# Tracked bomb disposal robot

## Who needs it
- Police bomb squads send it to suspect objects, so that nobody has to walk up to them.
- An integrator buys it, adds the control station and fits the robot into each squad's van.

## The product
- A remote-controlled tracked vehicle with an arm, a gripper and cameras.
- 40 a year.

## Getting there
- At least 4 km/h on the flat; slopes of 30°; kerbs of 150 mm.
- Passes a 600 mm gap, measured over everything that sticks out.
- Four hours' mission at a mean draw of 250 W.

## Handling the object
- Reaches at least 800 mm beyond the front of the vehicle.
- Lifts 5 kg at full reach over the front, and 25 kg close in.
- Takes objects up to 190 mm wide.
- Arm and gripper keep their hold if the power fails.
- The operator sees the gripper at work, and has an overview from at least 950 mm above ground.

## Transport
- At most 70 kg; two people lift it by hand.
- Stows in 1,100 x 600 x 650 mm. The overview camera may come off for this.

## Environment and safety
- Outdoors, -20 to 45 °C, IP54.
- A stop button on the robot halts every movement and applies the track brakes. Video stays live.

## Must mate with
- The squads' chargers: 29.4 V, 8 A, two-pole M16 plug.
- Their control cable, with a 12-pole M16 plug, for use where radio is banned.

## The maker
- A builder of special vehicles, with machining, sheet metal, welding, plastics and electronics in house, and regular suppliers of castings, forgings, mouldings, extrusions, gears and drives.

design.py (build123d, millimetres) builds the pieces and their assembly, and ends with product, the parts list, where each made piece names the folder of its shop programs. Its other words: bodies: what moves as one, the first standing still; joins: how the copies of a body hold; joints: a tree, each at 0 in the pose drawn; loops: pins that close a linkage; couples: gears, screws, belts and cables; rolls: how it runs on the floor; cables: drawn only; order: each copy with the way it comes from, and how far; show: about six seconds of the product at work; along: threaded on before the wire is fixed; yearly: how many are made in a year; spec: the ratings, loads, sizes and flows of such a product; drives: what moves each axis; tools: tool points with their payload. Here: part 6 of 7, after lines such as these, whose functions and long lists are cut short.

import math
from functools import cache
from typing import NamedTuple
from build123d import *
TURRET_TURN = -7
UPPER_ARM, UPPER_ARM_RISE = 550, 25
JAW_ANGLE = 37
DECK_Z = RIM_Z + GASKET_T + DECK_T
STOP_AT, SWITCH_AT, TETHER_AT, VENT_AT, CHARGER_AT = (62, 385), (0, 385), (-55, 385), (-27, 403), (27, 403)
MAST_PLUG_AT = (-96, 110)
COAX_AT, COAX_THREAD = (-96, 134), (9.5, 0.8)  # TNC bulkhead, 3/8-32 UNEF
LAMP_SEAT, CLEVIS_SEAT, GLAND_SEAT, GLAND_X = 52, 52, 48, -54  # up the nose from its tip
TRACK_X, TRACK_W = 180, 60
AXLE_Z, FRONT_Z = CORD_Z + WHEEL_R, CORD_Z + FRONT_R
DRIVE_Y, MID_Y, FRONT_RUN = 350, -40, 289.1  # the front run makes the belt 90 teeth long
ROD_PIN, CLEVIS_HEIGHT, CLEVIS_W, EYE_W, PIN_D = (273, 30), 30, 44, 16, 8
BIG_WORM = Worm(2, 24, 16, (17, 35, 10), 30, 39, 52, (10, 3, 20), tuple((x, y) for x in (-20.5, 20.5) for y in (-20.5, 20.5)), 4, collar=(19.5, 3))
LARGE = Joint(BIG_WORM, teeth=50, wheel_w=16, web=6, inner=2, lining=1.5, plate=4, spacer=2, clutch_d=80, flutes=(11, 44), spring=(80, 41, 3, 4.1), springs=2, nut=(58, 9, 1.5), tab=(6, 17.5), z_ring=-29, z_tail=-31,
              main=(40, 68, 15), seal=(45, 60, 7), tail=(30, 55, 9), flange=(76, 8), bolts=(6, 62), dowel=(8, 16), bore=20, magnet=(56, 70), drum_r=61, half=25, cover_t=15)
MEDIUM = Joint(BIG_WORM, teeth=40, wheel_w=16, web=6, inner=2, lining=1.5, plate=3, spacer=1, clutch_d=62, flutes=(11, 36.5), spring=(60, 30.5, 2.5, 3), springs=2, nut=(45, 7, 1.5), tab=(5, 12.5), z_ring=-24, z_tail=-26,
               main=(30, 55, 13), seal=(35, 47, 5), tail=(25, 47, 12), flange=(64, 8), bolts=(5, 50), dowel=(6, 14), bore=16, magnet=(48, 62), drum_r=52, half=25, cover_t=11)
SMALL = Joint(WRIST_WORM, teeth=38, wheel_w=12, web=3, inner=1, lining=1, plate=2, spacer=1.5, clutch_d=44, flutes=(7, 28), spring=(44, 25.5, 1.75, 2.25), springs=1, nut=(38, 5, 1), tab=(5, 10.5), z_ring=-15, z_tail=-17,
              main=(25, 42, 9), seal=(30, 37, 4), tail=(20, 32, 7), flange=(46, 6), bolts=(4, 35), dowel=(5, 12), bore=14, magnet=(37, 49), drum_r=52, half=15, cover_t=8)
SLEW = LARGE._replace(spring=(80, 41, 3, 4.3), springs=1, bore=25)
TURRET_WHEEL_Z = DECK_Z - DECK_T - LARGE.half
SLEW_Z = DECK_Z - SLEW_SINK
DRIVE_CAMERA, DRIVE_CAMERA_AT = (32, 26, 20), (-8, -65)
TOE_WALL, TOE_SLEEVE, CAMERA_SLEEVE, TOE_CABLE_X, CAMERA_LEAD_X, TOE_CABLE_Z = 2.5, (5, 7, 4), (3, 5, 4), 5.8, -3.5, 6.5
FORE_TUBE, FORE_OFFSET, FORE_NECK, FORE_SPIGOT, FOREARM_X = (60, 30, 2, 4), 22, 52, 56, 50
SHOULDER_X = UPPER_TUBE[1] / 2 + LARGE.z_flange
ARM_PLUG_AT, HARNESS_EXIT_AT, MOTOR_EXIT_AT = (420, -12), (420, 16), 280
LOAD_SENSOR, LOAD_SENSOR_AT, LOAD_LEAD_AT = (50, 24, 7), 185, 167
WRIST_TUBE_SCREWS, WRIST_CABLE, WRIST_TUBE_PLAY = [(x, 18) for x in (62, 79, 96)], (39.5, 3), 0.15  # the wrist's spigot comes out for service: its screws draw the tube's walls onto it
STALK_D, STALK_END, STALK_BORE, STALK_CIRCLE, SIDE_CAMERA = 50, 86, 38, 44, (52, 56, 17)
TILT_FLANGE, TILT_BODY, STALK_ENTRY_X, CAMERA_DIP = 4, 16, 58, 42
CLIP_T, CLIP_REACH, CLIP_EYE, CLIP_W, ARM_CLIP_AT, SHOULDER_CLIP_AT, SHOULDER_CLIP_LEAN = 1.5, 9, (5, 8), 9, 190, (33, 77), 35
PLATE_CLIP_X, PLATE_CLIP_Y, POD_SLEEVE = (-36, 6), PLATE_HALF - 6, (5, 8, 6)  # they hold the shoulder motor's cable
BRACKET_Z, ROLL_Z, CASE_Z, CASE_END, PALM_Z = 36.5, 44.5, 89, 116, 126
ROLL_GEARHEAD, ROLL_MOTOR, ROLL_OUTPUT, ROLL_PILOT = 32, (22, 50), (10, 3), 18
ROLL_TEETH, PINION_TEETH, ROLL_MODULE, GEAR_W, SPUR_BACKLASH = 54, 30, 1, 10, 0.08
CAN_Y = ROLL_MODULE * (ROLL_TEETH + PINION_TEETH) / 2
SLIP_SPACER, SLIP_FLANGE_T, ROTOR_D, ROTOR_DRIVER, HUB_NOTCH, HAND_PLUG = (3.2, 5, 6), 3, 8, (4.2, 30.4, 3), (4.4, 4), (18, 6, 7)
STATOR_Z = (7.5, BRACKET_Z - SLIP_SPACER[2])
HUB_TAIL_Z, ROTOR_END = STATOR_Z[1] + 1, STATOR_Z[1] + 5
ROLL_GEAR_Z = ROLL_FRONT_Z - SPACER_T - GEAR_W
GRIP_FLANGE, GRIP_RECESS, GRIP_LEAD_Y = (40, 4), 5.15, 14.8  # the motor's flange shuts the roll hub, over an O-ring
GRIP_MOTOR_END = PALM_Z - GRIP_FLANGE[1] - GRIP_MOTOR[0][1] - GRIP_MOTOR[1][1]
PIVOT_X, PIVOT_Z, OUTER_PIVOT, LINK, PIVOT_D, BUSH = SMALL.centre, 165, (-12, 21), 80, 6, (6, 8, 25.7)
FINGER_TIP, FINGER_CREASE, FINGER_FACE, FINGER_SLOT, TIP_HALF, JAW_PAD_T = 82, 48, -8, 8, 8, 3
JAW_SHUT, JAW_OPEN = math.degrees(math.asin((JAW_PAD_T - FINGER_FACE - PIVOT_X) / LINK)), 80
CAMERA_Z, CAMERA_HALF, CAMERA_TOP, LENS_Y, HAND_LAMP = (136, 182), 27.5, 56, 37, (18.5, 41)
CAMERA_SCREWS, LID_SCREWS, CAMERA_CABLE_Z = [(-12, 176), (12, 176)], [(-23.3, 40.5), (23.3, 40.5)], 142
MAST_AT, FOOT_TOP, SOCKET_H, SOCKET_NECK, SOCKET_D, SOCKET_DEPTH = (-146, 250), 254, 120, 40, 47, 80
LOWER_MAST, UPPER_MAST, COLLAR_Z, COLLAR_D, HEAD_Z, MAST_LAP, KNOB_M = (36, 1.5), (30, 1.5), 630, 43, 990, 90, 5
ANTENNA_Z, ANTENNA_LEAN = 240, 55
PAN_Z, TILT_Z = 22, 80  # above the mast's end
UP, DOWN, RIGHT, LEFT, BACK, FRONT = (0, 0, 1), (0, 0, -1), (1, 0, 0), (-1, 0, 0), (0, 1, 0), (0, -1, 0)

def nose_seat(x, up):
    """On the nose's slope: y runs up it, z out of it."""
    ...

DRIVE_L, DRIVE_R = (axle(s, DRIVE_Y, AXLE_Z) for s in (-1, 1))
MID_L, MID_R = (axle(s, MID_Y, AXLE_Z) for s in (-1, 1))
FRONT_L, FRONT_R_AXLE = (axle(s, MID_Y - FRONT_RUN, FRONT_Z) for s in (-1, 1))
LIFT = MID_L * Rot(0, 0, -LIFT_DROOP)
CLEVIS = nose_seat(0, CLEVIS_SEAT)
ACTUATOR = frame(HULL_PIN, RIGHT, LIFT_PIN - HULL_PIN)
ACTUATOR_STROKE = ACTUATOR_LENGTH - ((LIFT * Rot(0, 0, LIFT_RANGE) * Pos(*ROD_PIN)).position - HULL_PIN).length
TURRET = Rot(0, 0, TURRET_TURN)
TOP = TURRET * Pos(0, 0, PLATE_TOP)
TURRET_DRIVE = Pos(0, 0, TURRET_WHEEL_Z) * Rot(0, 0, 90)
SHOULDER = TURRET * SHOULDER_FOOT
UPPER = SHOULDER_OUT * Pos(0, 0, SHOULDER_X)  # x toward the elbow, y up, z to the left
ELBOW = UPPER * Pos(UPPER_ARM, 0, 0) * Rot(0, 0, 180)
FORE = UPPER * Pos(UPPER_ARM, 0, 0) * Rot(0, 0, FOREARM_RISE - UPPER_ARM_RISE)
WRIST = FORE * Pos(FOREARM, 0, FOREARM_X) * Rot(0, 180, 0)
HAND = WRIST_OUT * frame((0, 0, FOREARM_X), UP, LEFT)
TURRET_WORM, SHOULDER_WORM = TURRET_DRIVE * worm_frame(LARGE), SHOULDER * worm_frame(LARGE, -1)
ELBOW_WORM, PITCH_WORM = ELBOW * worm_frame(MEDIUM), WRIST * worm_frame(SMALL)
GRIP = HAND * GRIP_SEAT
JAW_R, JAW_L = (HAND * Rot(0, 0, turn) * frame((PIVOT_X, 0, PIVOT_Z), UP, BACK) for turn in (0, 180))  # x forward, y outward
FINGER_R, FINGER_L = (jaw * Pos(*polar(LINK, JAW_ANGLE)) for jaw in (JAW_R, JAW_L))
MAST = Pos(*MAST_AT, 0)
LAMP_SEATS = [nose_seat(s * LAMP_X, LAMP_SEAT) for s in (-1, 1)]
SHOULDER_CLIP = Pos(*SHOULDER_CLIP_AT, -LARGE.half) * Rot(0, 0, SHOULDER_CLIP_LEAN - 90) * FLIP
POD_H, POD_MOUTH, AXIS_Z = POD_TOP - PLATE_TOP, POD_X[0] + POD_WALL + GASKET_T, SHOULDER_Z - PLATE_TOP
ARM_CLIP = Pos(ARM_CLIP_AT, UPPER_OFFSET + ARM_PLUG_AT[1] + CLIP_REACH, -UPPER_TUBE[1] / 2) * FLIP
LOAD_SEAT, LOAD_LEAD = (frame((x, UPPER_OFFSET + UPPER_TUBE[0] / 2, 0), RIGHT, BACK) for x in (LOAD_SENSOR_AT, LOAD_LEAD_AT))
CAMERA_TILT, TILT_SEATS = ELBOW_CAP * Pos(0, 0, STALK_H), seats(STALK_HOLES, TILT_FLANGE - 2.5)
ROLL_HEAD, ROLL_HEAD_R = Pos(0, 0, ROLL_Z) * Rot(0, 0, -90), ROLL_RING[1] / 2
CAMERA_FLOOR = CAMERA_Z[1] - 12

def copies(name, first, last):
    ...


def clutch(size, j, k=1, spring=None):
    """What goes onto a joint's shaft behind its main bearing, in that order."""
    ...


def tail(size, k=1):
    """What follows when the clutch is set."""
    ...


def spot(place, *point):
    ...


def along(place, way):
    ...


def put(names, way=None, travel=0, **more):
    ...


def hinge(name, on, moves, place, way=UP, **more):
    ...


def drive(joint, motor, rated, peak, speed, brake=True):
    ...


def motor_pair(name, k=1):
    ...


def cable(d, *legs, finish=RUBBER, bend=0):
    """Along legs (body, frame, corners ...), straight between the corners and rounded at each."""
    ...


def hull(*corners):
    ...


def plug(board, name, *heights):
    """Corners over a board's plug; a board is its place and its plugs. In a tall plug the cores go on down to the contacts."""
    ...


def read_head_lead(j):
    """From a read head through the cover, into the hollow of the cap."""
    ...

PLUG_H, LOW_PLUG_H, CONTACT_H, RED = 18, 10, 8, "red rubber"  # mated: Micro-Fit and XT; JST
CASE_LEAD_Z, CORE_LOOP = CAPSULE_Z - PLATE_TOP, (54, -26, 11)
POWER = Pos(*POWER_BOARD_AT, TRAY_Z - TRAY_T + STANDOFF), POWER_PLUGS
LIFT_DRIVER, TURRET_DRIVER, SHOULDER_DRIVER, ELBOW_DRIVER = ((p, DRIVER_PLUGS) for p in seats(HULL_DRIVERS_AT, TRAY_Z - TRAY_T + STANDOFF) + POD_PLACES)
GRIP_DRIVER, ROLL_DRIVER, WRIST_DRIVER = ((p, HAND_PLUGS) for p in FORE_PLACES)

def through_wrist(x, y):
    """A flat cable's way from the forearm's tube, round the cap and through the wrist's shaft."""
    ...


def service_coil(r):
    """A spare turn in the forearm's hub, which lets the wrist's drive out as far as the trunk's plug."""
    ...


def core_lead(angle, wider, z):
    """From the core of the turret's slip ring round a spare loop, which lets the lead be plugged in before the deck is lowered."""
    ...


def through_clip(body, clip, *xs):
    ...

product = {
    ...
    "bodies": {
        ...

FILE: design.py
        "turret worm": [*copies("Worm bearing inner", 1, 2), "Worm-1", "Turret gearmotor shaft-1"],
        "shoulder worm": [*copies("Worm bearing inner", 3, 4), "Worm-2", "Shoulder gearmotor shaft-1"],
        "upper arm": ["Shoulder bearing inner-1", "Shoulder shaft-1", *copies("Shoulder dowel", 1, 2), *clutch("Large", LARGE, 2), *tail("Large", 2), "Large tail bearing inner-2", "Arm root-1", *copies("Root screw", 1, 6),
            *copies("Grommet", 1, 2), "Load sensor-1",
            "Upper arm tube-1", "Arm plug-1", "Elbow housing-1", *copies("Worm bearing outer", 5, 6), "Elbow bearing outer-1", "Elbow seal-1", "Elbow cover-1", "Elbow tail bearing outer-1",
            "Lead sleeve-3", "Read head-3", *copies("Read head screw", 5, 6), "Elbow O-ring-1", *copies("Cover screw", 11, 15), "Elbow gearmotor-1", *copies("Motor screw", 9, 12),
            "Elbow cap-1", "Stalk sleeve-1", *copies("Cap screw", 5, 8), "Cable clip-2", "Clip screw-2", "Side camera drive-1", *copies("Side camera screw", 1, 2), *copies("Upper arm screw", 1, 16)],
        "side camera": ["Side camera-1"],
        "elbow worm": [*copies("Worm bearing inner", 5, 6), "Worm-3", "Elbow gearmotor shaft-1"],
        "forearm": ["Elbow bearing inner-1", "Elbow shaft-1", *copies("Elbow dowel", 1, 2), *clutch("Elbow", MEDIUM), *tail("Elbow"), "Elbow tail bearing inner-1", "Forearm tube-1", *copies("Short standoff", 1, 6),
            "Driver rail-1", "Clinch nut-1", *copies("Rail screw", 1, 2), "Rail end screw-1", *copies("Hand driver", 1, 3), *copies("Hand driver screw", 1, 6), *copies("Wrist spigot screw", 1, 6),
            "Forearm hub-1", "Wrist housing-1", "Worm shim-1", *copies("Small worm bearing outer", 1, 2), "Wrist bearing outer-1",
            "Wrist seal-1", "Wrist cover-1", "Wrist tail bearing outer-1", "Hand sleeve-2", "Wrist sleeve-1", "Read head-4", *copies("Read head screw", 7, 8), *copies("Hub cap", 2, 3),
            *copies("Wrist cap screw", 1, 4), "Wrist gearmotor-1", *copies("Wrist motor screw", 1, 4), *copies("Forearm screw", 1, 8), *copies("Hub screw", 1, 6), *copies("Cap screw", 9, 12)],
        "wrist worm": [*copies("Small worm bearing inner", 1, 2), "Wrist worm-1", "Wrist gearmotor shaft-1"],
        "wrist": ["Wrist bearing inner-1", "Wrist shaft-1", *copies("Wrist dowel", 1, 2), *clutch("Wrist", SMALL), *tail("Wrist"),
            "Wrist tail bearing inner-1", "Wrist bracket-1", *copies("Cheek screw", 1, 6), "Read head-5", *copies("Read head screw", 9, 10),
            "Gear case-1", "Roll front bearing outer-1", "Roll seal-1", "Roll housing-1", *copies("Case dowel", 1, 4), "Roll rear bearing outer-1", "Roll gearmotor-1",
            *copies("Roll motor screw", 1, 4), *copies("Roll screw", 1, 4), "Slip ring stator-1", *copies("Slip ring spacer", 1, 2), *copies("Slip ring screw", 1, 2), "Wrist shroud-1", *copies("Shroud screw", 1, 2)],
        "hand": ["Roll front bearing inner-1", "Roll hub-1", "Roll spacer-1", "Roll key-1", "Roll gear-1", "Roll sleeve-1", "Roll rear bearing inner-1", "Roll nut-1", "Roll encoder ring-1",
            *copies("Sector cover", 1, 4), *copies("Sector cover screw", 1, 8), "Rotor driver-1", "Hand plug-1",
            "Slip ring rotor-1", "Grip O-ring-1", "Hand sleeve-1", "Palm block-1", *copies("Small worm bearing outer", 3, 4), "Grip gearmotor-1", *copies("Grip motor screw", 1, 2), *copies("Palm screw", 1, 4),
            "Bottom plate-1", *copies("Plate screw", 1, 8), "Camera box-1", "Hand camera-1", "Camera window-1", *copies("Hand lamp", 1, 2), "Camera lid-1", *copies("Lid screw", 1, 2),
            "Top plate-1", *copies("Camera screw", 1, 2), *copies("Palm pivot", 1, 4)],
        "roll pinion": ["Roll gearmotor shaft-1", "Roll pinion-1"],
        "grip worm": [*copies("Small worm bearing inner", 3, 4), "Grip worm-1", "Grip gearmotor shaft-1"],
        "right inner link": ["Inner link-1", "Sector-1", *copies("Pivot bush", 1, 2), *copies("Sector dowel", 1, 2), *copies("Sector O-ring", 1, 2)],
        "right outer link": ["Outer link-1", *copies("Pivot bush", 3, 4)],
        "right finger": ["Right finger-1", "Jaw pad-1", *copies("Finger pivot", 1, 2)],
        "left inner link": ["Inner link-2", "Sector-2", *copies("Pivot bush", 5, 6), *copies("Sector dowel", 3, 4), *copies("Sector O-ring", 3, 4)],
        "left outer link": ["Outer link-2", *copies("Pivot bush", 7, 8)],
        "left finger": ["Left finger-1", "Jaw pad-2", *copies("Finger pivot", 3, 4)],
        "pan": ["Head yoke-1"],
        "tilt": ["Head camera-1"],
    },
    # Glue is retaining compound or epoxy, and silicone at lamps and cable bushes. Caps, flanges, grommets, the sectors' covers and the wrist's spigot are closed with a sealant that stays soft
    "joins": [
        *[[c, "Belly pan-1", "weld"] for c in copies("Tray rail", 1, 2)], ["Clevis backing-1", "Belly pan-1", "weld"], ["Hull side-1", "Belly pan-1", "weld"],
        ["Hull side-2", "Belly pan-1", "weld"], ["Hull rim-1", "Hull side-1", "weld"], ["Hull rim-1", "Hull side-2", "weld"], ["Hull rim-1", "Belly pan-1", "weld"],
        *[[c, "Belly pan-1", "glue"] for c in copies("Lamp sleeve", 1, 2)], ["Headlamp-1", "Lamp housing-1", "glue"], ["Headlamp-2", "Lamp housing-2", "glue"],
        ["Wheel bearing outer-1", "Drive housing-1", "press"], ["Wheel bearing outer-2", "Drive housing-1", "press"], ["Drive seal-1", "Drive housing-1", "press"],
        ["Wheel bearing outer-3", "Drive housing-2", "press"], ["Wheel bearing outer-4", "Drive housing-2", "press"], ["Drive seal-2", "Drive housing-2", "press"],
        ["Lift bush-1", "Lift arm-1", "press"], ["Lift bush-2", "Lift arm-2", "press"], ["Wheel bearing outer-5", "Idler hub-1", "press"],
        ["Wheel bearing outer-6", "Idler hub-1", "press"], ["Front bearing outer-1", "Front wheel-1", "press"], ["Front bearing outer-2", "Front wheel-1", "press"],
        ["Track-1", "Track cords-1", "overmould"], ["Wheel bearing outer-7", "Idler hub-2", "press"], ["Wheel bearing outer-8", "Idler hub-2", "press"],
        ["Front bearing outer-3", "Front wheel-2", "press"], ["Front bearing outer-4", "Front wheel-2", "press"], ["Track-2", "Track cords-2", "overmould"],
        *[[c, "Tray-1", "press"] for c in copies("Standoff", 1, 8)], ["Large tail bearing outer-1", "Large cover-1", "press"], ["Lead sleeve-1", "Large cover-1", "glue"],
        ["Worm bearing inner-2", "Worm-1", "press"], ["Battery plug-1", "Battery-1", "press"], ["Shoulder bearing outer-1", "Shoulder housing-1", "press"],
        ["Shoulder seal-1", "Shoulder housing-1", "press"], ["Large tail bearing outer-2", "Large cover-2", "press"], ["Lead sleeve-2", "Large cover-2", "glue"],
        ["Worm bearing inner-4", "Worm-2", "press"], ["Elbow bearing outer-1", "Elbow housing-1", "press"], ["Elbow seal-1", "Elbow housing-1", "press"],
        ["Elbow tail bearing outer-1", "Elbow cover-1", "press"], ["Lead sleeve-3", "Elbow cover-1", "glue"], ["Worm bearing inner-6", "Worm-3", "press"],
        ["Stalk sleeve-1", "Elbow cap-1", "glue"], ["Wrist bearing outer-1", "Wrist housing-1", "press"], ["Wrist seal-1", "Wrist housing-1", "press"],
        ["Wrist tail bearing outer-1", "Wrist cover-1", "press"], ["Wrist sleeve-1", "Wrist cover-1", "glue"], ["Small worm bearing inner-2", "Wrist worm-1", "press"],
        ["Roll front bearing outer-1", "Gear case-1", "press"], ["Roll seal-1", "Gear case-1", "press"], *[[c, "Roll housing-1", "press"] for c in copies("Case dowel", 1, 4)],
        ["Roll rear bearing outer-1", "Roll housing-1", "press"], ["Roll pinion-1", "Roll gearmotor shaft-1", "glue"], ["Rotor driver-1", "Slip ring rotor-1", "press"],
        ["Hand plug-1", "Grip gearmotor-1", "glue"],
        ["Small worm bearing inner-4", "Grip worm-1", "press"], *[[c, "Inner link-1", "press"] for c in copies("Pivot bush", 1, 2)], *[[c, "Inner link-1", "press"] for c in copies("Sector dowel", 1, 2)],
        *[[c, "Outer link-1", "press"] for c in copies("Pivot bush", 3, 4)], ["Jaw pad-1", "Right finger-1", "glue"], *[[c, "Inner link-2", "press"] for c in copies("Pivot bush", 5, 6)],
        *[[c, "Inner link-2", "press"] for c in copies("Sector dowel", 3, 4)], *[[c, "Outer link-2", "press"] for c in copies("Pivot bush", 7, 8)], ["Jaw pad-2", "Left finger-1", "glue"],
        ["Hand camera-1", "Camera box-1", "glue"], ["Camera window-1", "Camera box-1", "glue"], *[[c, "Camera box-1", "glue"] for c in copies("Hand lamp", 1, 2)],
        ["Mast sleeve-1", "Mast socket-1", "glue"], ["Mast collar-1", "Lower mast-1", "glue"], *[[c, "Handle-1", "weld"] for c in copies("Handle flange", 1, 2)],
        *[[c, "Handle-2", "weld"] for c in copies("Handle flange", 3, 4)], ["Handle grip-1", "Handle-1", "glue"], ["Handle grip-2", "Handle-2", "glue"],
        *[[c, "Hatch-1", "glue"] for c in ["Battery pad-1", "Hatch gasket-1", *copies("Hatch spacer", 1, 8)]],
        ["Roll encoder ring-1", "Roll hub-1", "glue"], *[[c, f"{joint} shaft-1", "press"] for joint in ("Shoulder", "Elbow", "Wrist") for c in copies(f"{joint} dowel", 1, 2)],
        *[[c, "Pod-1", "press"] for c in copies("Pod insert", 1, 10)], ["Pod lid gasket-1", "Pod lid-1", "glue"], ["Upper arm tube-1", "Arm root-1", "glue"],
        ["Elbow housing-1", "Upper arm tube-1", "glue"], ["Forearm hub-1", "Forearm tube-1", "glue"],
        ["Load sensor-1", "Upper arm tube-1", "glue"], *[[c, "Driver rail-1", "press"] for c in [*copies("Short standoff", 1, 6), "Clinch nut-1"]], ["Toe sleeve-1", "Pod-1", "glue"], ["Camera sleeve-1", "Pod-1", "glue"],
        ["Pod sleeve-1", "Pod-1", "glue"], ["Hand sleeve-1", "Grip gearmotor-1", "glue"], ["Hand sleeve-2", "Wrist cover-1", "glue"], ["Mast slider-1", "Upper mast-1", "glue"],
    ],
    "joints": [
        hinge("left track", "hull", "left drive", DRIVE_L * Pos(0, 0, TRACK_X), DOWN),
        hinge("right track", "hull", "right drive", DRIVE_R * Pos(0, 0, TRACK_X)),
        hinge("left middle wheel", "hull", "left middle wheel", MID_L * Pos(0, 0, TRACK_X), DOWN),
        hinge("right middle wheel", "hull", "right middle wheel", MID_R * Pos(0, 0, TRACK_X)),
        hinge("track lift", "hull", "lift frame", LIFT),
        hinge("left front wheel", "lift frame", "left front wheel", FRONT_L * Pos(0, 0, TRACK_X), DOWN),
        hinge("right front wheel", "lift frame", "right front wheel", FRONT_R_AXLE * Pos(0, 0, TRACK_X)),
        hinge("actuator swing", "hull", "actuator", ACTUATOR, RIGHT),
        {"name": "lift stroke", "type": "slide", "on": "actuator", "moves": "actuator rod", "at": spot(ACTUATOR, 0, 0, 100), "axis": along(ACTUATOR, DOWN), "range": [0, round(ACTUATOR_STROKE)]},
        hinge("turret", "hull", "turret", Pos(0, 0, SLEW_Z), range=[-130 - TURRET_TURN, 170 - TURRET_TURN]),  # 300 degrees, ending short of the mast
        hinge("turret worm", "hull", "turret worm", TURRET_WORM),
        hinge("shoulder", "turret", "upper arm", SHOULDER, range=[-5 - UPPER_ARM_RISE, 175 - UPPER_ARM_RISE]),
        hinge("shoulder worm", "turret", "shoulder worm", SHOULDER_WORM, DOWN),
        hinge("elbow", "upper arm", "forearm", ELBOW, range=[-85, 195], after={"shoulder": 85}),  # it folds right in only with the upper arm raised
        hinge("elbow worm", "upper arm", "elbow worm", ELBOW_WORM),
        hinge("camera tilt", "upper arm", "side camera", CAMERA_TILT, DOWN, range=[-170, 170]),
        hinge("wrist pitch", "forearm", "wrist", WRIST, DOWN, range=[-178, 92]),
        hinge("wrist worm", "forearm", "wrist worm", PITCH_WORM, DOWN),
        hinge("wrist roll", "wrist", "hand", HAND * Pos(0, 0, ROLL_GEAR_Z)),
        hinge("roll pinion", "wrist", "roll pinion", HAND * Pos(0, CAN_Y, ROLL_GEAR_Z)),
        hinge("grip", "hand", "right inner link", JAW_R, range=[round(JAW_SHUT - JAW_ANGLE, 1), JAW_OPEN - JAW_ANGLE]),
        hinge("grip worm", "hand", "grip worm", GRIP),
        hinge("left grip", "hand", "left inner link", JAW_L),
        hinge("right outer link", "hand", "right outer link", JAW_R * Pos(*OUTER_PIVOT)),
        hinge("left outer link", "hand", "left outer link", JAW_L * Pos(*OUTER_PIVOT)),
        hinge("right finger", "right inner link", "right finger", FINGER_R),
        hinge("left finger", "left inner link", "left finger", FINGER_L),
        hinge("mast pan", "hull", "pan", MAST * Pos(0, 0, HEAD_Z + PAN_Z), range=[-170, 170]),
        hinge("mast tilt", "pan", "tilt", MAST * Pos(0, 0, HEAD_Z + TILT_Z), LEFT, range=[-45, 90]),
    ],
    "loops": [
        {"between": ["actuator rod", "lift frame"], "at": spot(LIFT, *ROD_PIN, 0), "axis": RIGHT},
        {"between": ["right outer link", "right finger"], "at": spot(FINGER_R, *OUTER_PIVOT, 0), "axis": along(JAW_R, UP)},
        {"between": ["left outer link", "left finger"], "at": spot(FINGER_L, *OUTER_PIVOT, 0), "axis": along(JAW_L, UP)},
    ],
    "couples": [
        {"follows": "turret worm", "drive": "turret", "ratio": LARGE.teeth, "between": ["Worm-1", "Large wheel-1"]},
        {"follows": "shoulder worm", "drive": "shoulder", "ratio": LARGE.teeth, "between": ["Worm-2", "Large wheel-2"]},
        {"follows": "elbow worm", "drive": "elbow", "ratio": MEDIUM.teeth, "between": ["Worm-3", "Elbow wheel-1"]},
        {"follows": "wrist worm", "drive": "wrist pitch", "ratio": SMALL.teeth, "between": ["Wrist worm-1", "Wrist wheel-1"]},
        {"follows": "roll pinion", "drive": "wrist roll", "ratio": -ROLL_TEETH / PINION_TEETH, "between": ["Roll pinion-1", "Roll gear-1"]},
        {"follows": "grip worm", "drive": "grip", "ratio": SMALL.teeth, "between": ["Grip worm-1", "Sector-1"]},
        {"follows": "left grip", "drive": "grip worm", "ratio": 1 / SMALL.teeth, "between": ["Sector-2", "Grip worm-1"]},
        {"follows": "left middle wheel", "drive": "left track", "between": ["Wheel disc-3", "Wheel disc-1"], "belt": "Track-1"},
        {"follows": "right middle wheel", "drive": "right track", "between": ["Wheel disc-7", "Wheel disc-5"], "belt": "Track-2"},
        {"follows": "left middle wheel", "drive": "left track", "between": ["Wheel disc-4", "Wheel disc-2"], "belt": "Track-1"},
        {"follows": "right middle wheel", "drive": "right track", "between": ["Wheel disc-8", "Wheel disc-6"], "belt": "Track-2"},
        {"follows": "left front wheel", "drive": "left track", "between": ["Front wheel-1", "Wheel disc-1"], "belt": "Track-1"},
        {"follows": "right front wheel", "drive": "right track", "between": ["Front wheel-2", "Wheel disc-5"], "belt": "Track-2"},
    ],
    "rolls": {"along": FRONT, "wheels": [["left track", "Wheel disc-1"], ["right track", "Wheel disc-5"]]},
    "drives": [
        drive("left track", motor_pair("Track", 1), 17, 30, 830),
        drive("right track", motor_pair("Track", 2), 17, 30, 830),
        drive("lift stroke", ["Lift actuator-1", "Lift actuator rod-1"], 1500, 2000, 10, brake=False),  # the screw locks itself
        drive("turret", motor_pair("Turret"), 60, 100, 25),
        drive("shoulder", motor_pair("Shoulder"), 180, 250, 12),
        drive("elbow", motor_pair("Elbow"), 155, 215, 15),
        drive("wrist pitch", motor_pair("Wrist"), 30, 40, 20),
        drive("wrist roll", motor_pair("Roll"), 12, 15, 40),
        drive("grip", motor_pair("Grip"), 30, 50, 20, brake=False),  # both fingers together: 310 N each at the peak; the worm and the gearhead's drag hold it, as at the mast
        drive("camera tilt", ["Side camera drive-1", "Side camera-1"], 0.3, 0.5, 60, brake=False),
        drive("mast pan", ["Head base-1", "Head yoke-1"], 2, 3, 45, brake=False),
        drive("mast tilt", ["Head yoke-1", "Head camera-1"], 2, 3, 45, brake=False),
    ],
    # On the whole length of its tracks: 5 kg at full reach over the front; 25 kg with the hand straight down, within 480 mm of the turret. Sideways the robot tips at 135 N m.
    # The load sensor reads the upper arm's bending with the motors at rest. From it, the ring encoders, the lift's potentiometer and the hull's tilt the computer works out the tipping moment,
    # and stops any slew or reach that would take it past 105 N m over the side or the rear (5 kg at 900 mm on level ground).
    # With the track fronts raised the robot tips over its middle axle. The lift runs up only while 15 N m are in hand about that axle, and while it is up the arm stops at the same limit:
    # on level ground 5 kg within 500 mm of the turret, or the empty hand within 800 mm. With more on the load sensor the arm can only set down, and the lift only lower.
    "tools": [{"on": "Right finger-1", "at": spot(FINGER_R, FINGER_CREASE, FINGER_FACE, 0), "payload_kg": 5}],
    # Supply, all from the battery (25.2 V, 40 Ah) through its plug:
    #   24 V motor rail: 60 A fuse -> contactor -> track controller (2 x 22 A peak), and 30 A fuse -> power board (20.6 A rated).
    #     The computer keeps tracks and arm together under 60 A, the board under 28 A and the elbow's trunk under 11 A. Three trunks leave the board, each with two 0.75 mm2 cores and contacts a pole:
    #     10 A fuse -> shoulder (8.9 A peak); 12 A fuse -> elbow (8.9 A) -> 5 A fuse -> the side camera's tilt motor and the hand's three drivers; 10 A fuse -> turret (5.1 A) -> 5 A fuse -> lift (2.3 A) and pan-tilt head
    #     The return diode lies across the contactor: braking current (16 A down a 30 degree slope) flows back to the battery with the contactor open, and the rail stays under 30 V.
    #   12 V, 2.7 A: 7.5 A fuse -> key switch -> 3 A converter on the power board -> computer, radio, cameras, lamps, load sensor
    #   3.3 V, 0.3 A: a converter on each board -> its controller, CAN and encoder
    #   Charging, 29.4 V 8 A: deck socket -> 10 A fuse -> battery, which stays in place
    # The track brakes and the track controller's enable take nothing from the motor rail: 7.5 A fuse -> the stop button's second contact -> the contactor's auxiliary contact -> track controller.
    # So a stop switches the bridges off and drops the brakes, however fast the motors turn.
    # Track motors, their encoders and brakes: track controller, one cable each. Lift actuator and its potentiometer: joint driver 1, through the gland. Turret motor, brake and ring encoder: joint driver 2.
    # Shoulder motor (8.7 A peak), brake, ring encoder and load sensor: joint driver 3. Elbow motor (8.7 A peak), brake and ring encoder: joint driver 4.
    # Grip motor (2.1 A peak, on two ways a pole of the roll's slip ring) and its encoder: hand driver 1. Roll motor, brake and ring encoder: hand driver 2. Wrist motor, brake and ring encoder: hand driver 3.
    # Each hand driver reports its motor's current, and its controller sets the bridge's limit from 0 to 2.1 A: so the operator sets and reads the grip's force.
    # The grip's driver lowers that limit as the jaws open, and after a power cut closes only at the lowest one until the encoder has found the jaws' angle again.
    # Each trunk carries 24 V, 12 V and CAN. Each of the four cameras has a 75 ohm coax of its own to an input of the computer, earthed there only; the hand's crosses the roll's slip ring on two ways.
    # The camera cable holds the side and hand cameras' coaxes, and the side camera's 12 V and tilt signal. Leads are threaded with their contacts bare, which then snap into the keyed housings.
    # All that crosses the turret goes through its slip ring, each core on a way of its own: the two trunks' 24 V on the eight 10 A ways, two a pole;
    # their 12 V and CAN on eight 2 A ways, the camera cable on eight, the drive camera on four. Each coax has a video channel of two of these ways.
    "cables": [
        cable(6, hull((67, 174, 182), (67, 146, 182), (67, 146, 88)), finish=RED),  # battery plus to the 60 A fuse
        cable(6, hull((82, 151, 88), (82, 151, 132), (72, 100, 132), (72, 100, 108)), finish=RED),  # 60 A fuse to contactor
        cable(6, hull((58, 114, 108), (58, 114, 134), (0, 138, 134), (0, 138, 96)), finish=RED),  # contactor to track controller
        cable(6, hull((55, 174, 182), (55, 126, 182), (-16, 124, 150), (-16, 124, 96))),  # battery minus to track controller
        cable(3, hull((37, 142, 88), (37, 142, 106), *plug(POWER, "battery", 35, PLUG_H)), finish=RED),  # 7.5 A fuse to power board
        cable(3, hull((-40, 112, 96), (-40, 112, 112), *plug(POWER, "battery", 41, PLUG_H))),  # and its minus
        cable(5, hull((50, 104, 108), (50, 104, 127), (54, 151, 127), (54, 151, 88)), finish=RED),  # contactor to the 30 A fuse
        cable(5, hull((44, 151, 88), (44, 151, 118), *plug(POWER, "rail", 47, PLUG_H)), finish=RED),  # 30 A fuse to the motor rail's plug
        cable(5, hull((-26, 112, 96), (-26, 112, 116), *plug(POWER, "rail", 45, PLUG_H))),  # and its minus
        cable(4, hull((*CHARGER_AT, DECK_Z - 14), (*CHARGER_AT, 156), (36, 324, 156), (95, 324, 156), (95, 152, 156), (75, 142, 124), (75, 142, 88)), finish=RED),  # charging socket to the 10 A fuse
        cable(4, hull((23, 403, DECK_Z - 14), (23, 403, 150), (32, 320, 150), (95, 320, 150), (95, 134, 150), (-8, 132, 140), (-8, 132, 96))),  # and to the battery's minus
        cable(3, hull((44, 112, 102), (20, 112, 102), *plug(POWER, "coil", 31, LOW_PLUG_H))),  # contactor's coil
        cable(3, hull(*plug(POWER, "tracks", LOW_PLUG_H, 38), (-60, 100, 110), (-60, 100, 96))),  # CAN to track controller
        cable(6, hull((-76, 112, 96), (-76, 112, 120), (-104, 150, 120), (-104, 280, AXLE_Z), (-104, DRIVE_Y - 36, AXLE_Z))),  # left track motor
        cable(6, hull((-4, 104, 96), (-4, 104, 148), (104, 130, 148), (104, 280, AXLE_Z), (104, DRIVE_Y - 36, AXLE_Z))),  # right track motor
        cable(4, hull((73, 385, 166), (102, 385, 166), (102, 100, 166), *plug(POWER, "stop", 52, LOW_PLUG_H))),  # stop button
        cable(3, hull((62, 142, 88), (62, 136, 124), (110, 170, 160), (110, 392, 160), (70.5, 392, 162)), finish=RED),  # 7.5 A fuse to the stop button's second contact
        cable(3, hull((70.5, 378, 172), (110, 378, 172), (110, 90, 172), (74, 90, 140), (74, 90, 108)), finish=RED),  # on to the contactor's auxiliary contact
        cable(3, hull((50, 90, 108), (50, 90, 122), (2, 97, 122), (2, 97, 96)), finish=RED),  # and to the track controller's enable and brake supply
        cable(4, hull((-2, 130, 96), (-2, 130, 114), (-22, 153.5, 114), (-22, 153.5, 78)), finish=RED),  # motor rail to the return diode
        cable(4, hull((-2, 155, 78), (-2, 157, 112), (74, 157, 112), (74, 154, 88)), finish=RED),  # and on to the 60 A fuse
        cable(3, hull((0, 374, 174), (0, 320, 174), (93, 320, 174), (93, 110, 174), (0, 84, 128), *plug(POWER, "key", 56, LOW_PLUG_H))),  # key switch
        cable(4, hull(*plug(POWER, "computer", PLUG_H, 40), (-61, -8, 110), (-61, -8, 92))),  # computer
        cable(4, hull((-20, -40, 92), (-20, -40, 110), (30, -40, 110), (30, -40, 86))),  # radio
        cable(5, hull((*TETHER_AT, DECK_Z - 14), (*TETHER_AT, 160), (-106, 330, 160), (-106, 60, 160), (-100, 10, 116), (-76, -20, 116), (-76, -20, 92))),  # tether socket

        cable(5, hull((*MAST_PLUG_AT, DECK_Z - 14), (*MAST_PLUG_AT, 122), (20, 56, 120), *plug(LIFT_DRIVER, "out", 50, PLUG_H))),  # the hull's trunk, on to the mast plug
        cable(2, hull((MAST_PLUG_AT[0], MAST_PLUG_AT[1] - 5, DECK_Z - 14), (-96, 100, 132), (-94, -36, 112), (-70, -36, 112), (-70, -36, 92))),  # mast camera's coax
        cable(3, hull((70, -60, 86), (70, -60, 124), (-90, -60, 124), (-112, 100, 126), (*COAX_AT, 126), (*COAX_AT, DECK_Z - 20))),  # radio's coax to its socket
        *[cable(3, ("hull", seat, (0, 0, 11), (0, 0, -22)), hull((x, -70, 104), (-92, -30, 104), *plug(POWER, "lamps", 33, LOW_PLUG_H))) for seat, x in zip(LAMP_SEATS, (-100, 80))],  # headlamps
        cable(5, hull(*plug(POWER, "hull", PLUG_H, 36), *plug(TURRET_DRIVER, "in", 36, PLUG_H))),  # turret driver
        cable(4, hull(*plug(TURRET_DRIVER, "out", PLUG_H, 33), *plug(LIFT_DRIVER, "in", 33, PLUG_H))),  # lift driver
        cable(6, hull(*plug(LIFT_DRIVER, "motor", PLUG_H, 44), (20, -84, 114)), ("hull", nose_seat(GLAND_X, GLAND_SEAT), (0, 0, -42), (0, 0, 44)), ("actuator", ACTUATOR, (-14, 44, 86), (14, 32, 100), (24, 18, 100))),  # lift actuator
        cable(2, hull(*plug(LIFT_DRIVER, "sensors", LOW_PLUG_H, 27), *plug(LIFT_DRIVER, "motor", 27, PLUG_H))),  # its potentiometer's cores
        cable(4, hull(*plug(TURRET_DRIVER, "motor", PLUG_H, 44), (-62, 150, 122), (-62, 150, TURRET_WHEEL_Z - 20))),  # turret motor and brake
        cable(1, ("hull", TURRET_DRIVE, *read_head_lead(LARGE)[:1], (LARGE.head_r + 3, 0, -52)), hull(*plug(TURRET_DRIVER, "sensors", 36, LOW_PLUG_H))),  # turret encoder, flat
        cable(5, hull((*MAST_PLUG_AT, DECK_Z + 54), (*MAST_PLUG_AT, 286), (-146, 190, 284)), ("hull", MAST, (0, 0, FOOT_TOP + 30), (0, 0, HEAD_Z)), bend=16),  # pan-tilt head
        cable(3, hull((*COAX_AT, DECK_Z + 38), (*COAX_AT, 262), (-150, 205, 250), (-172, 218, ANTENNA_Z), (-172, 244, ANTENNA_Z))),  # antenna's coax
        cable(5, hull(*core_lead(270, 6, 110), *plug(POWER, "shoulder", 40, PLUG_H)), bend=16),  # shoulder's trunk, between the turret's slip ring and the power board
        cable(5, hull(*core_lead(180, 6, 104), *plug(POWER, "arm", 34, PLUG_H)), bend=16),  # elbow's trunk, likewise
        cable(3, hull(*core_lead(90, 0, 104), (-22, CORE_LOOP[2], 104), (-30, -26, 104), (-30, -26, 92))),  # drive camera, between the turret's slip ring and the computer
        cable(5, hull(*core_lead(0, 0, 110), (-34, CORE_LOOP[2], 110), (-42, -32, 110), (-42, -32, 92)), bend=16),  # camera cable, likewise
        *[cable(5, ("turret", TOP, (0, y, CASE_LEAD_Z), (0, y, 5.5), (-87, y, 5.5), *plug(driver, "in", 35, PLUG_H)), bend=16)
          for driver, y in ((SHOULDER_DRIVER, 4.3), (ELBOW_DRIVER, -1.2))],  # the two trunks, on from the slip ring to the pod
        cable(5, ("turret", TOP, *plug(SHOULDER_DRIVER, "motor", PLUG_H, 34), (-80, 12, 100), (-80, 12, 164), (-126, 12, 164), (-118, 30, 50),
                  *[(x, PLATE_CLIP_Y + CLIP_REACH, CLIP_EYE[1] / 2) for x in (-90, 35)], (35, 96, 185), (SHOULDER_X, 150, 185), (SHOULDER_X, 150, AXIS_Z + LARGE.centre + 21)), bend=22),  # shoulder motor and brake, under the arm's swing and clear of the battery's way
        cable(1, ("turret", SHOULDER, *read_head_lead(LARGE), (3.9, 0, LARGE.z_duct), (3.9, 0, SHOULDER_X + 70)), ("turret", TOP, *plug(SHOULDER_DRIVER, "sensors", 20, LOW_PLUG_H))),  # shoulder encoder, flat
        cable(2, ("turret", TOP, *plug(SHOULDER_DRIVER, "out", PLUG_H, 27)), ("upper arm", UPPER, (3.5, 4, 80), (3.5, 4, -3.5), (120, 4, -3.5), (LOAD_LEAD_AT, 4, 0), spot(LOAD_LEAD))),  # load sensor
        cable(4, ("turret", TOP, *plug(ELBOW_DRIVER, "motor", PLUG_H, 32), (-84, 0, AXIS_Z - 2.6), (-40, 0, AXIS_Z - 2.6)),
              ("upper arm", UPPER, (0, -2.6, 0), (MOTOR_EXIT_AT, -2.6, 0), (MOTOR_EXIT_AT, -MEDIUM.centre, 0), (340, -MEDIUM.centre, 0))),  # elbow motor
        cable(5, ("turret", TOP, *plug(ELBOW_DRIVER, "out", PLUG_H, 35), (-87, 0, AXIS_Z + 2.1), (-40, 0, AXIS_Z + 2.1)),
              ("upper arm", UPPER, (0, 2.1, 0), (130, 2.1, 0), (364, 27.5, 8), (420, 27.5, 8), (420, 27.5, -70), (490, 1.6, -STALK_ENTRY_X), (UPPER_ARM, 1.6, -STALK_ENTRY_X), (UPPER_ARM, 1.6, 0)),
              ("forearm", FORE, (0, 1.6, 48), *service_coil(32), (30, 22.6, 55), (112, 22.6, 55), (140, 44, 55), (232, 44, 56), *plug(WRIST_DRIVER, "in", LOW_PLUG_H + 2)), bend=16),  # trunk to the forearm
        cable(3, ("turret", TOP, (CAMERA_LEAD_X, DRIVE_CAMERA_AT[1] + DRIVE_CAMERA[1] / 2, TOE_CABLE_Z), (CAMERA_LEAD_X, -6.3, TOE_CABLE_Z), (CAMERA_LEAD_X, -6.3, CASE_LEAD_Z)), bend=9.5),  # drive camera to the slip ring
        cable(5, ("turret", TOP, (TOE_CABLE_X, 1.6, CASE_LEAD_Z), (TOE_CABLE_X, 1.6, TOE_CABLE_Z), (TOE_CABLE_X, -28, TOE_CABLE_Z), (28, -50, TOE_CABLE_Z), (30, -78, TOE_CABLE_Z), (52, -72, 75), (90, -54, 108)),
              through_clip("turret", SHOULDER * SHOULDER_CLIP, 13, -70), ("turret", SHOULDER, (20, 165, -5), (70, 130, 28)), through_clip("upper arm", UPPER * ARM_CLIP, -62, 30),
              ("upper arm", UPPER, (280, -2, -36.5), (348, -2, -36.5)), bend=16),  # camera cable; the loop between its clips has the length for the shoulder's whole range
        cable(2.5, ("upper arm", UPPER, (420, -2, -18), (420, -2, 0), (420, 23, 0), (420, 23, -68), (490, -2.6, -STALK_ENTRY_X), (UPPER_ARM - 8, -2.6, -STALK_ENTRY_X), (UPPER_ARM - 8, -2.6, TILT_FLANGE + TILT_BODY - STALK_END))),  # on to the side camera
        cable(1, ("upper arm", UPPER, (UPPER_ARM - 20, 1.6, -STALK_ENTRY_X), (UPPER_ARM - 16, 1.6, -STALK_ENTRY_X), (UPPER_ARM - 16, 1.6, TILT_FLANGE + TILT_BODY - STALK_END))),  # 24 V for its tilt motor, which leaves the forearm's trunk in the stalk, flat
        cable(1.5, ("upper arm", UPPER, (423, -2, -18), (423, -2, 0), (423, 24.5, 0), (423, 24.5, -72), (490, -1, -STALK_ENTRY_X - 2.8), (UPPER_ARM, -4, -STALK_ENTRY_X - 2.8), (UPPER_ARM, -4, 0)),
              ("forearm", FORE, (3, -2, 48), *service_coil(27), (30, 19, 55), (112, 19, 55), (140, 40, 58), (285, 40, 58)), through_wrist(-2.2, 2.3), ("wrist", HAND, (0, 3, 0), (0, 3, STATOR_Z[0]))),  # hand camera's coax, coupled beside the trunk's plug
        cable(1, ("upper arm", ELBOW, *read_head_lead(MEDIUM), (14, 1, MEDIUM.z_duct), (14, 1, 3.2 - STALK_ENTRY_X)),
              ("upper arm", UPPER, (490, -1, 3.2 - STALK_ENTRY_X), (416.4, 25.5, -64), (416.4, 25.5, 4), (364, 25, 4), (130, 0, 4.5), (-3.9, 0, 4.5), (-3.9, 0, 70)), ("turret", TOP, *plug(ELBOW_DRIVER, "sensors", 20, LOW_PLUG_H))),  # elbow encoder, flat
        cable(1, ("forearm", FORE, *plug(GRIP_DRIVER, "sensors", LOW_PLUG_H, 15), *plug(GRIP_DRIVER, "motor", 15, LOW_PLUG_H))),  # the grip encoder's cores, which go on with its motor's
        *[cable(2, ("forearm", FORE, *plug(a, "out", LOW_PLUG_H, 16.5), *plug(b, "in", 16.5, LOW_PLUG_H))) for a, b in ((WRIST_DRIVER, ROLL_DRIVER), (ROLL_DRIVER, GRIP_DRIVER))],  # roll and grip drivers, flat
        cable(1.5, ("forearm", FORE, *plug(WRIST_DRIVER, "motor", LOW_PLUG_H, 16.5), (312, 16, 54), (312, SMALL.centre - 10.8, FOREARM_X))),  # wrist motor and brake, flat
        cable(1, ("forearm", WRIST, *read_head_lead(SMALL), (WRIST_CABLE[0] - 1, -0.5, SMALL.z_duct), (WRIST_CABLE[0] - 1, -0.5, -2), (125, -0.5, -2), (205, 0, -8)),
              ("forearm", FORE, *plug(WRIST_DRIVER, "sensors", 16, LOW_PLUG_H))),  # wrist encoder, flat
        cable(1, ("forearm", FORE, *plug(ROLL_DRIVER, "sensors", LOW_PLUG_H, 16)), through_wrist(0, -1.5), ("wrist", HAND, (-5, 0, 0), (0, -ROLL_HEAD_R - 3, 2), (0, -ROLL_HEAD_R - 3, ROLL_Z))),  # roll encoder, flat
        cable(1.5, ("forearm", FORE, *plug(ROLL_DRIVER, "motor", LOW_PLUG_H, 16)), through_wrist(0, 2.5), ("wrist", HAND, (0, 2, 0), (0, CAN_Y - ROLL_MOTOR[0] / 2, 0))),  # roll motor and brake, flat
        cable(1.5, ("forearm", FORE, *plug(GRIP_DRIVER, "motor", LOW_PLUG_H, 16)), through_wrist(1, 0.5), ("wrist", HAND, (2, 0, 0), (2, 0, STATOR_Z[0]))),  # grip motor and encoder to the slip ring, flat
        cable(1, ("forearm", FORE, *plug(GRIP_DRIVER, "out", LOW_PLUG_H, 16)), through_wrist(-1.5, 0.5), ("wrist", HAND, (-2, 0, 0), (-2, 0, STATOR_Z[0]))),  # 12 V to the slip ring, flat
        cable(0.8, ("hand", HAND, (0, 0, ROTOR_END), (0, 0, ROTOR_END + 2.6), (0, -10, ROTOR_END + 2.6), (7, -10, 41), (7, -HAND_PLUG[1] / 2, 41))),  # slip ring to the hand's plug, its cores side by side
        cable(0.8, ("hand", HAND, (-4, -HAND_PLUG[1] / 2, 43), (-4, -7, 43), (-4, -7, GRIP_MOTOR_END))),  # grip motor, likewise
        cable(2, ("hand", HAND, (0, HAND_PLUG[1] / 2, 42), (0, 12.6, 42), (0, 12.6, 113), (0, GRIP_LEAD_Y, 120), (0, GRIP_LEAD_Y, CAMERA_CABLE_Z + 1), (0, LENS_Y, CAMERA_CABLE_Z), (0, LENS_Y, CAMERA_FLOOR - 18))),  # hand camera
        *[cable(1, ("hand", HAND, (s * 10, LENS_Y, CAMERA_FLOOR - 10), (s * 16, HAND_LAMP[1], CAMERA_FLOOR - 6), (s * 16, HAND_LAMP[1], CAMERA_Z[1] - 9))) for s in (-1, 1)],  # hand lamps
    ],
    "order": [
        put(["Belly pan-1"]),
        put([*copies("Tray rail", 1, 2)], UP, 170),
        put(["Clevis backing-1"], path=[along(CLEVIS, (0, 0, -20)), [0, 80, 0], [0, 0, 80]]),
        put(["Hull side-1"], LEFT, 20),
        put(["Hull side-2"], RIGHT, 20),
        put(["Hull rim-1"], UP, 20),
        put([*copies("Lamp sleeve", 1, 2)], along(CLEVIS, UP), 10),
        {"group": "lamp 1", "steps": [
            put(["Lamp housing-1"]),
            put(["Headlamp-1"], FRONT, 20),
        ]},
        put(["@lamp 1"], along(CLEVIS, UP), 20),
        {"group": "lamp 2", "steps": [
            put(["Lamp housing-2"]),
            put(["Headlamp-2"], FRONT, 20),
        ]},
        put(["@lamp 2"], along(CLEVIS, UP), 20),
        put([*copies("Lamp screw", 1, 2)], path=[along(CLEVIS, (0, 0, -20)), [40, 80, 0], [0, 0, 80]]),
        put([*copies("Lamp screw", 3, 4)], path=[along(CLEVIS, (0, 0, -20)), [-40, 80, 0], [0, 0, 80]]),
        put(["Clevis-1"], along(CLEVIS, UP), 20),
        put([*copies("Clevis screw", 1, 4)], along(CLEVIS, UP), 20),
        put(["Gland-1"], along(CLEVIS, UP), 20),
        {"group": "handle 1", "steps": [
            put(["Handle-1"]),
            put([*copies("Handle flange", 1, 2)], RIGHT, 10),
            put(["Handle grip-1"], in_place="wound"),
        ]},
        put(["@handle 1"], LEFT, 20),
        put([*copies("Handle washer", 1, 2)], path=[[50, 0, 0], [0, 0, 100]]),
        put([*copies("Handle screw", 1, 2)], path=[[50, 0, 0], [0, 0, 100]]),
        put(["Stub axle-1"], RIGHT, 90),
        put([*copies("Stub screw", 1, 4)], path=[[40, 0, 0], [0, 0, 130]]),
        {"group": "left drive shaft", "steps": [
            put(["Drive housing-1"]),
            put(["Wheel bearing inner-1", "Wheel bearing outer-1"], RIGHT, 20),
            put(["Drive spacer-1"], LEFT, 30),
            put(["Wheel bearing inner-2", "Wheel bearing outer-2"], LEFT, 30),
            put(["Drive shaft-1"], RIGHT, 70),
            put(["Seal sleeve-1"], LEFT, 40),
            put(["Drive seal-1"], LEFT, 40),
            put(["Wheel key-1"], along(DRIVE_L, RIGHT), 10),
        ]},
        put(["@left drive shaft"], LEFT, 60),
        put(["Track gearmotor-1", "Track gearmotor shaft-1"], path=[[25, 0, 0], [0, -90, 30], [25, 0, 0], [0, 0, 130]]),
        put([*copies("Drive screw", 1, 4)], LEFT, 30),
        put(["Track guide-1"], LEFT, 110),
        put([*copies("Guide washer", 1, 3)], LEFT, 40),
        put([*copies("Guide screw", 1, 3)], LEFT, 60),
        {"group": "handle 2", "steps": [
            put(["Handle-2"]),
            put([*copies("Handle flange", 3, 4)], LEFT, 10),
            put(["Handle grip-2"], in_place="wound"),
        ]},
        put(["@handle 2"], RIGHT, 20),
        put([*copies("Handle washer", 3, 4)], path=[[-50, 0, 0], [0, 0, 100]]),
        put([*copies("Handle screw", 3, 4)], path=[[-50, 0, 0], [0, 0, 100]]),
        put(["Stub axle-2"], LEFT, 90),
        put([*copies("Stub screw", 5, 8)], path=[[-40, 0, 0], [0, 0, 130]]),
        {"group": "right drive shaft", "steps": [
            put(["Drive housing-2"]),
            put(["Wheel bearing inner-3", "Wheel bearing outer-3"], LEFT, 20),
            put(["Drive spacer-2"], RIGHT, 30),
            put(["Wheel bearing inner-4", "Wheel bearing outer-4"], RIGHT, 30),
            put(["Drive shaft-2"], LEFT, 70),
            put(["Seal sleeve-2"], RIGHT, 40),
            put(["Drive seal-2"], RIGHT, 40),
            put(["Wheel key-2"], along(DRIVE_R, RIGHT), 10),
        ]},
        put(["@right drive shaft"], RIGHT, 60),
        put(["Track gearmotor-2", "Track gearmotor shaft-2"], path=[[-25, 0, 0], [0, -90, 30], [-25, 0, 0], [0, 0, 130]]),
        put([*copies("Drive screw", 5, 8)], RIGHT, 30),
        put(["Track guide-2"], RIGHT, 110),
        put([*copies("Guide washer", 4, 6)], RIGHT, 40),
        put([*copies("Guide screw", 4, 6)], RIGHT, 60),
        {"group": "lift arm 1", "steps": [
            put(["Lift arm-1"]),
            put(["Lift bush-1"], RIGHT, 20),
        ]},
        put(["@lift arm 1"], LEFT, 90),
        {"group": "crossbars", "steps": [
            put(["Rod bracket-1"]),
            put(["Crossbar-1"], RIGHT, 170),
            put(["Front axle-1"], RIGHT, 240),
            put(["Bracket set screw-1"], along(LIFT, RIGHT), 15),
        ]},
        put(["@crossbars"], RIGHT, 80),
        {"group": "lift arm 2", "steps": [
            put(["Lift arm-2"]),
            put(["Lift bush-2"], LEFT, 20),
        ]},
        put(["@lift arm 2"], RIGHT, 90),
        put(["Crossbar screw-1"], LEFT, 35),
        put(["Crossbar screw-2"], RIGHT, 35),
        put([*copies("Tension screw", 1, 2)], along(LIFT, RIGHT), 40),
        put(["Lift actuator-1", "Lift actuator rod-1"], along(ACTUATOR, BACK), 50),
        put(["Actuator pin-1"], RIGHT, 48),
        put(["Actuator pin-2"], RIGHT, 48),
        {"group": "left drive hub", "steps": [
            put(["Drive hub-1"]),
            put(["Wheel disc-1"], LEFT, 20),
            put([*copies("Disc screw", 1, 4)], LEFT, 35),
            put(["Wheel disc-2"], RIGHT, 20),
            put([*copies("Disc screw", 5, 8)], RIGHT, 35),
        ]},
        put(["@left drive hub"], LEFT, 60),
        put(["Axle cap-1"], LEFT, 20),
        put(["Axle screw-1"], LEFT, 30),
        {"group": "left middle wheel hub", "steps": [
            put(["Idler hub-1"]),
            put(["Wheel bearing inner-5", "Wheel bearing outer-5"], LEFT, 20),
            put(["Bearing spacer-1"], RIGHT, 20),
            put(["Wheel bearing inner-6", "Wheel bearing outer-6"], RIGHT, 20),
            put(["Wheel disc-3"], LEFT, 20),
            put([*copies("Disc screw", 9, 12)], LEFT, 35),
            put(["Wheel disc-4"], RIGHT, 20),
            put([*copies("Disc screw", 13, 16)], RIGHT, 35),
        ]},
        put(["@left middle wheel hub"], LEFT, 60),
        put(["Axle cap-2"], LEFT, 20),
        put(["Axle screw-2"], LEFT, 30),
        put(["Axle spacer-1"], LEFT, 65),
        {"group": "left front wheel", "steps": [
            put(["Front wheel-1"]),
            put(["Front bearing inner-1", "Front bearing outer-1"], LEFT, 20),
            put(["Front spacer-1"], RIGHT, 45),
            put(["Front bearing inner-2", "Front bearing outer-2"], RIGHT, 20),
        ]},
        put(["@left front wheel"], LEFT, 60),
        put(["Front washer-1"], LEFT, 10),
        put(["Front wheel screw-1"], LEFT, 25),
        put(["Track cords-1"], in_place="wound"),
        put(["Track-1"], in_place="wound"),
        {"group": "right drive hub", "steps": [
            put(["Drive hub-2"]),
            put(["Wheel disc-5"], RIGHT, 20),
            put([*copies("Disc screw", 17, 20)], RIGHT, 35),
            put(["Wheel disc-6"], LEFT, 20),
            put([*copies("Disc screw", 21, 24)], LEFT, 35),
        ]},
        put(["@right drive hub"], RIGHT, 60),
        put(["Axle cap-3"], RIGHT, 20),
        put(["Axle screw-3"], RIGHT, 30),
        {"group": "right middle wheel hub", "steps": [
            put(["Idler hub-2"]),
            put(["Wheel bearing inner-7", "Wheel bearing outer-7"], RIGHT, 20),
            put(["Bearing spacer-2"], LEFT, 20),
            put(["Wheel bearing inner-8", "Wheel bearing outer-8"], LEFT, 20),
            put(["Wheel disc-7"], RIGHT, 20),
            put([*copies("Disc screw", 25, 28)], RIGHT, 35),
            put(["Wheel disc-8"], LEFT, 20),
            put([*copies("Disc screw", 29, 32)], LEFT, 35),
        ]},
        put(["@right middle wheel hub"], RIGHT, 60),
        put(["Axle cap-4"], RIGHT, 20),
        put(["Axle screw-4"], RIGHT, 30),
        put(["Axle spacer-2"], RIGHT, 65),
        {"group": "right front wheel", "steps": [
            put(["Front wheel-2"]),
            put(["Front bearing inner-3", "Front bearing outer-3"], RIGHT, 20),
            put(["Front spacer-2"], LEFT, 45),
            put(["Front bearing inner-4", "Front bearing outer-4"], LEFT, 20),
        ]},
        put(["@right front wheel"], RIGHT, 60),
        put(["Front washer-2"], RIGHT, 10),
        put(["Front wheel screw-2"], RIGHT, 25),
        put(["Track cords-2"], in_place="wound"),
        put(["Track-2"], in_place="wound"),
        {"group": "electronics tray", "steps": [
            put(["Tray-1"]),
            put([*copies("Standoff", 1, 8)], DOWN, 12),
            put(["Power board-1"], UP, 15),
            put([*copies("Joint driver", 1, 2)], UP, 15),
            put([*copies("Board screw", 1, 8)], UP, 15),
            put(["Computer-1", "Radio-1", "Track controller-1", "Contactor-1", "Main fuse-1", "Return diode-1"], UP, 50),
            put([*copies("Module screw", 1, 12)], UP, 50),
            put(["Battery cradle-1"], UP, 20),
            put([*copies("Cradle screw", 1, 4)], UP, 30),
        ]},
        put(["@electronics tray"], UP, 170),
        put([*copies("Tray screw", 1, 8)], UP, 150),
        put(["Deck gasket-1"], UP, 20),
        put([*copies("Deck spacer", 1, 22)], UP, 20),
        {"group": "deck", "steps": [
            put(["Deck-1"]),
            put(["Turret housing-1"], DOWN, 20),
            put(["Slew ring inner-1", "Slew ring outer-1"], UP, 20),
            put([*copies("Slew ring screw", 1, 8)], UP, 35),
            put(["Worm bearing inner-1", "Worm bearing outer-1"], along(TURRET_WORM, UP), 110),
            put(["Turret shaft-1"], UP, 90),
            put(["Turret slip ring case-1", "Turret slip ring core-1"], UP, 105),  # the core's leads hang from the shaft's tail; the clutch and its tube socket go on over them
            put([*copies("Capsule screw", 1, 3)], UP, 20),
            put(["Turret plate-1"], UP, 20),
            put([*copies("Turret plate screw", 1, 8)], UP, 25),
            *[put([c], along(TURRET_DRIVE, DOWN), 60) for c in clutch("Large", SLEW, 1, "Turret")],
            {"group": "turret worm", "steps": [
                put(["Worm-1"]),
                put(["Worm bearing inner-2", "Worm bearing outer-2"], along(TURRET_WORM, UP), 25),
            ]},
            put(["@turret worm"], along(TURRET_WORM, UP), 110, lead=math.pi * BIG_WORM.module, at=spot(TURRET_WORM)),
            put(["Turret gearmotor-1", "Turret gearmotor shaft-1"], along(TURRET_WORM, UP), 35),
            put([*copies("Motor screw", 1, 4)], along(TURRET_WORM, UP), 20),
            *[put([c], along(TURRET_DRIVE, DOWN), 25) for c in tail("Large")],  # once the clutch is set
            {"group": "turret cover", "steps": [
                put(["Large cover-1"]),
                put(["Large tail bearing inner-1", "Large tail bearing outer-1"], along(TURRET_DRIVE, UP), 25),
                put(["Lead sleeve-1"], along(TURRET_DRIVE, UP), 25),
                put(["Read head-1"], along(TURRET_DRIVE, UP), 20),
                put([*copies("Read head screw", 1, 2)], along(TURRET_DRIVE, UP), 20),
                put(["Large O-ring-1"], in_place="opened"),
            ]},
            put(["@turret cover"], along(TURRET_DRIVE, DOWN), 30),
            put([*copies("Cover screw", 1, 5)], along(TURRET_DRIVE, DOWN), 25),
            put(["Slip ring stay-1"], DOWN, 15),
            put([*copies("Stay screw", 1, 2)], DOWN, 15),
            put(["Stop button-1"], UP, 50),
            put(["Main switch-1"], UP, 50),
            put([*copies("Panel nut", 1, 2)], DOWN, 45),
            put(["Tether socket-1"], UP, 20),
            put(["Charging socket-1"], UP, 20),
            put(["Coax socket-1"], UP, 25),
            put(["Coax nut-1"], DOWN, 20),
            put(["Mast plug-1"], UP, 20),
            put(["Vent-1"], UP, 20),
        ]},
        put(["@deck"], UP, 90),
        put([*copies("Deck screw", 1, 20)], UP, 20),
        put(["Drive camera-1"], along(TURRET, FRONT), 50),
        put([*copies("Turret screw", 1, 2)], UP, 16),
        put(["Pod gasket-1"], UP, 10),
        {"group": "pod", "steps": [
            put(["Pod-1"]),
            put([*copies("Pod insert", 1, 10)], along(TURRET, LEFT), 60),
            put([*copies("Joint driver", 3, 4)], along(TURRET, LEFT), 60),
            put([*copies("Board screw", 9, 12)], along(TURRET, LEFT), 60),
            put(["Conduit seal-1"], along(TURRET, RIGHT), 10),
            put(["Pod sleeve-1"], UP, 10),
            put(["Toe sleeve-1", "Camera sleeve-1"], along(TURRET, FRONT), 10),
        ]},
        put(["@pod"], UP, 30),
        put([*copies("Pod screw", 1, 2)], UP, 25),
        {"group": "shoulder drive", "steps": [
            put(["Shoulder housing-1"]),
            put(["Worm bearing inner-3", "Worm bearing outer-3"], along(SHOULDER_WORM, UP), 110),
            put(["Shoulder bearing inner-1", "Shoulder bearing outer-1"], along(SHOULDER, DOWN), 60),
            put(["Shoulder seal-1"], along(SHOULDER, UP), 15),
            put(["Shoulder shaft-1"], along(SHOULDER, UP), 90),
            put([*copies("Shoulder dowel", 1, 2)], along(SHOULDER, UP), 20),
            *[put([c], along(SHOULDER, DOWN), 60) for c in clutch("Large", LARGE, 2)],
            put(["Arm root-1"], along(UPPER, UP), 20),
            put([*copies("Root screw", 1, 6)], along(UPPER, UP), 55),
        ]},
        put(["@shoulder drive"], UP, 30),
        put([*copies("Shoulder foot screw", 1, 4)], UP, 160),
        {"group": "shoulder worm", "steps": [
            put(["Worm-2"]),
            put(["Worm bearing inner-4", "Worm bearing outer-4"], along(SHOULDER_WORM, UP), 25),
        ]},
        put(["@shoulder worm"], along(SHOULDER_WORM, UP), 110, lead=math.pi * BIG_WORM.module, at=spot(SHOULDER_WORM)),
        put(["Shoulder gearmotor-1", "Shoulder gearmotor shaft-1"], along(SHOULDER_WORM, UP), 35),
        put([*copies("Motor screw", 5, 8)], along(SHOULDER_WORM, UP), 20),
        *[put([c], along(SHOULDER, DOWN), 25) for c in tail("Large", 2)],  # once the clutch is set
        {"group": "shoulder cover", "steps": [
            put(["Large cover-2"]),
            put(["Large tail bearing inner-2", "Large tail bearing outer-2"], along(SHOULDER, UP), 25),
            put(["Lead sleeve-2"], along(SHOULDER, UP), 25),
            put(["Read head-2"], along(SHOULDER, UP), 20),
            put([*copies("Read head screw", 3, 4)], along(SHOULDER, UP), 20),
            put(["Large O-ring-2"], in_place="opened"),
        ]},
        put(["@shoulder cover"], along(SHOULDER, DOWN), 30),
        put([*copies("Cover screw", 6, 10)], along(SHOULDER, DOWN), 25),
        put(["Hub cap-1"], along(SHOULDER, DOWN), 10),
        put([*copies("Cap screw", 1, 4)], along(SHOULDER, DOWN), 20),
        put(["Upper arm tube-1"], along(UPPER, RIGHT), 70),
        put(["Arm plug-1"], along(UPPER, DOWN), 15),
        put(["Grommet-1"], along(UPPER, DOWN), 10),
        put(["Grommet-2"], along(UPPER, FRONT), 10),
        put(["Load sensor-1"], along(UPPER, BACK), 10),
        put([*copies("Cable clip", 1, 2)], along(UPPER, DOWN), 30),
        put([*copies("Clip screw", 1, 2)], along(UPPER, DOWN), 35),
        put([*copies("Cable clip", 3, 4)], UP, 30),
        put([*copies("Clip screw", 3, 4)], UP, 35),
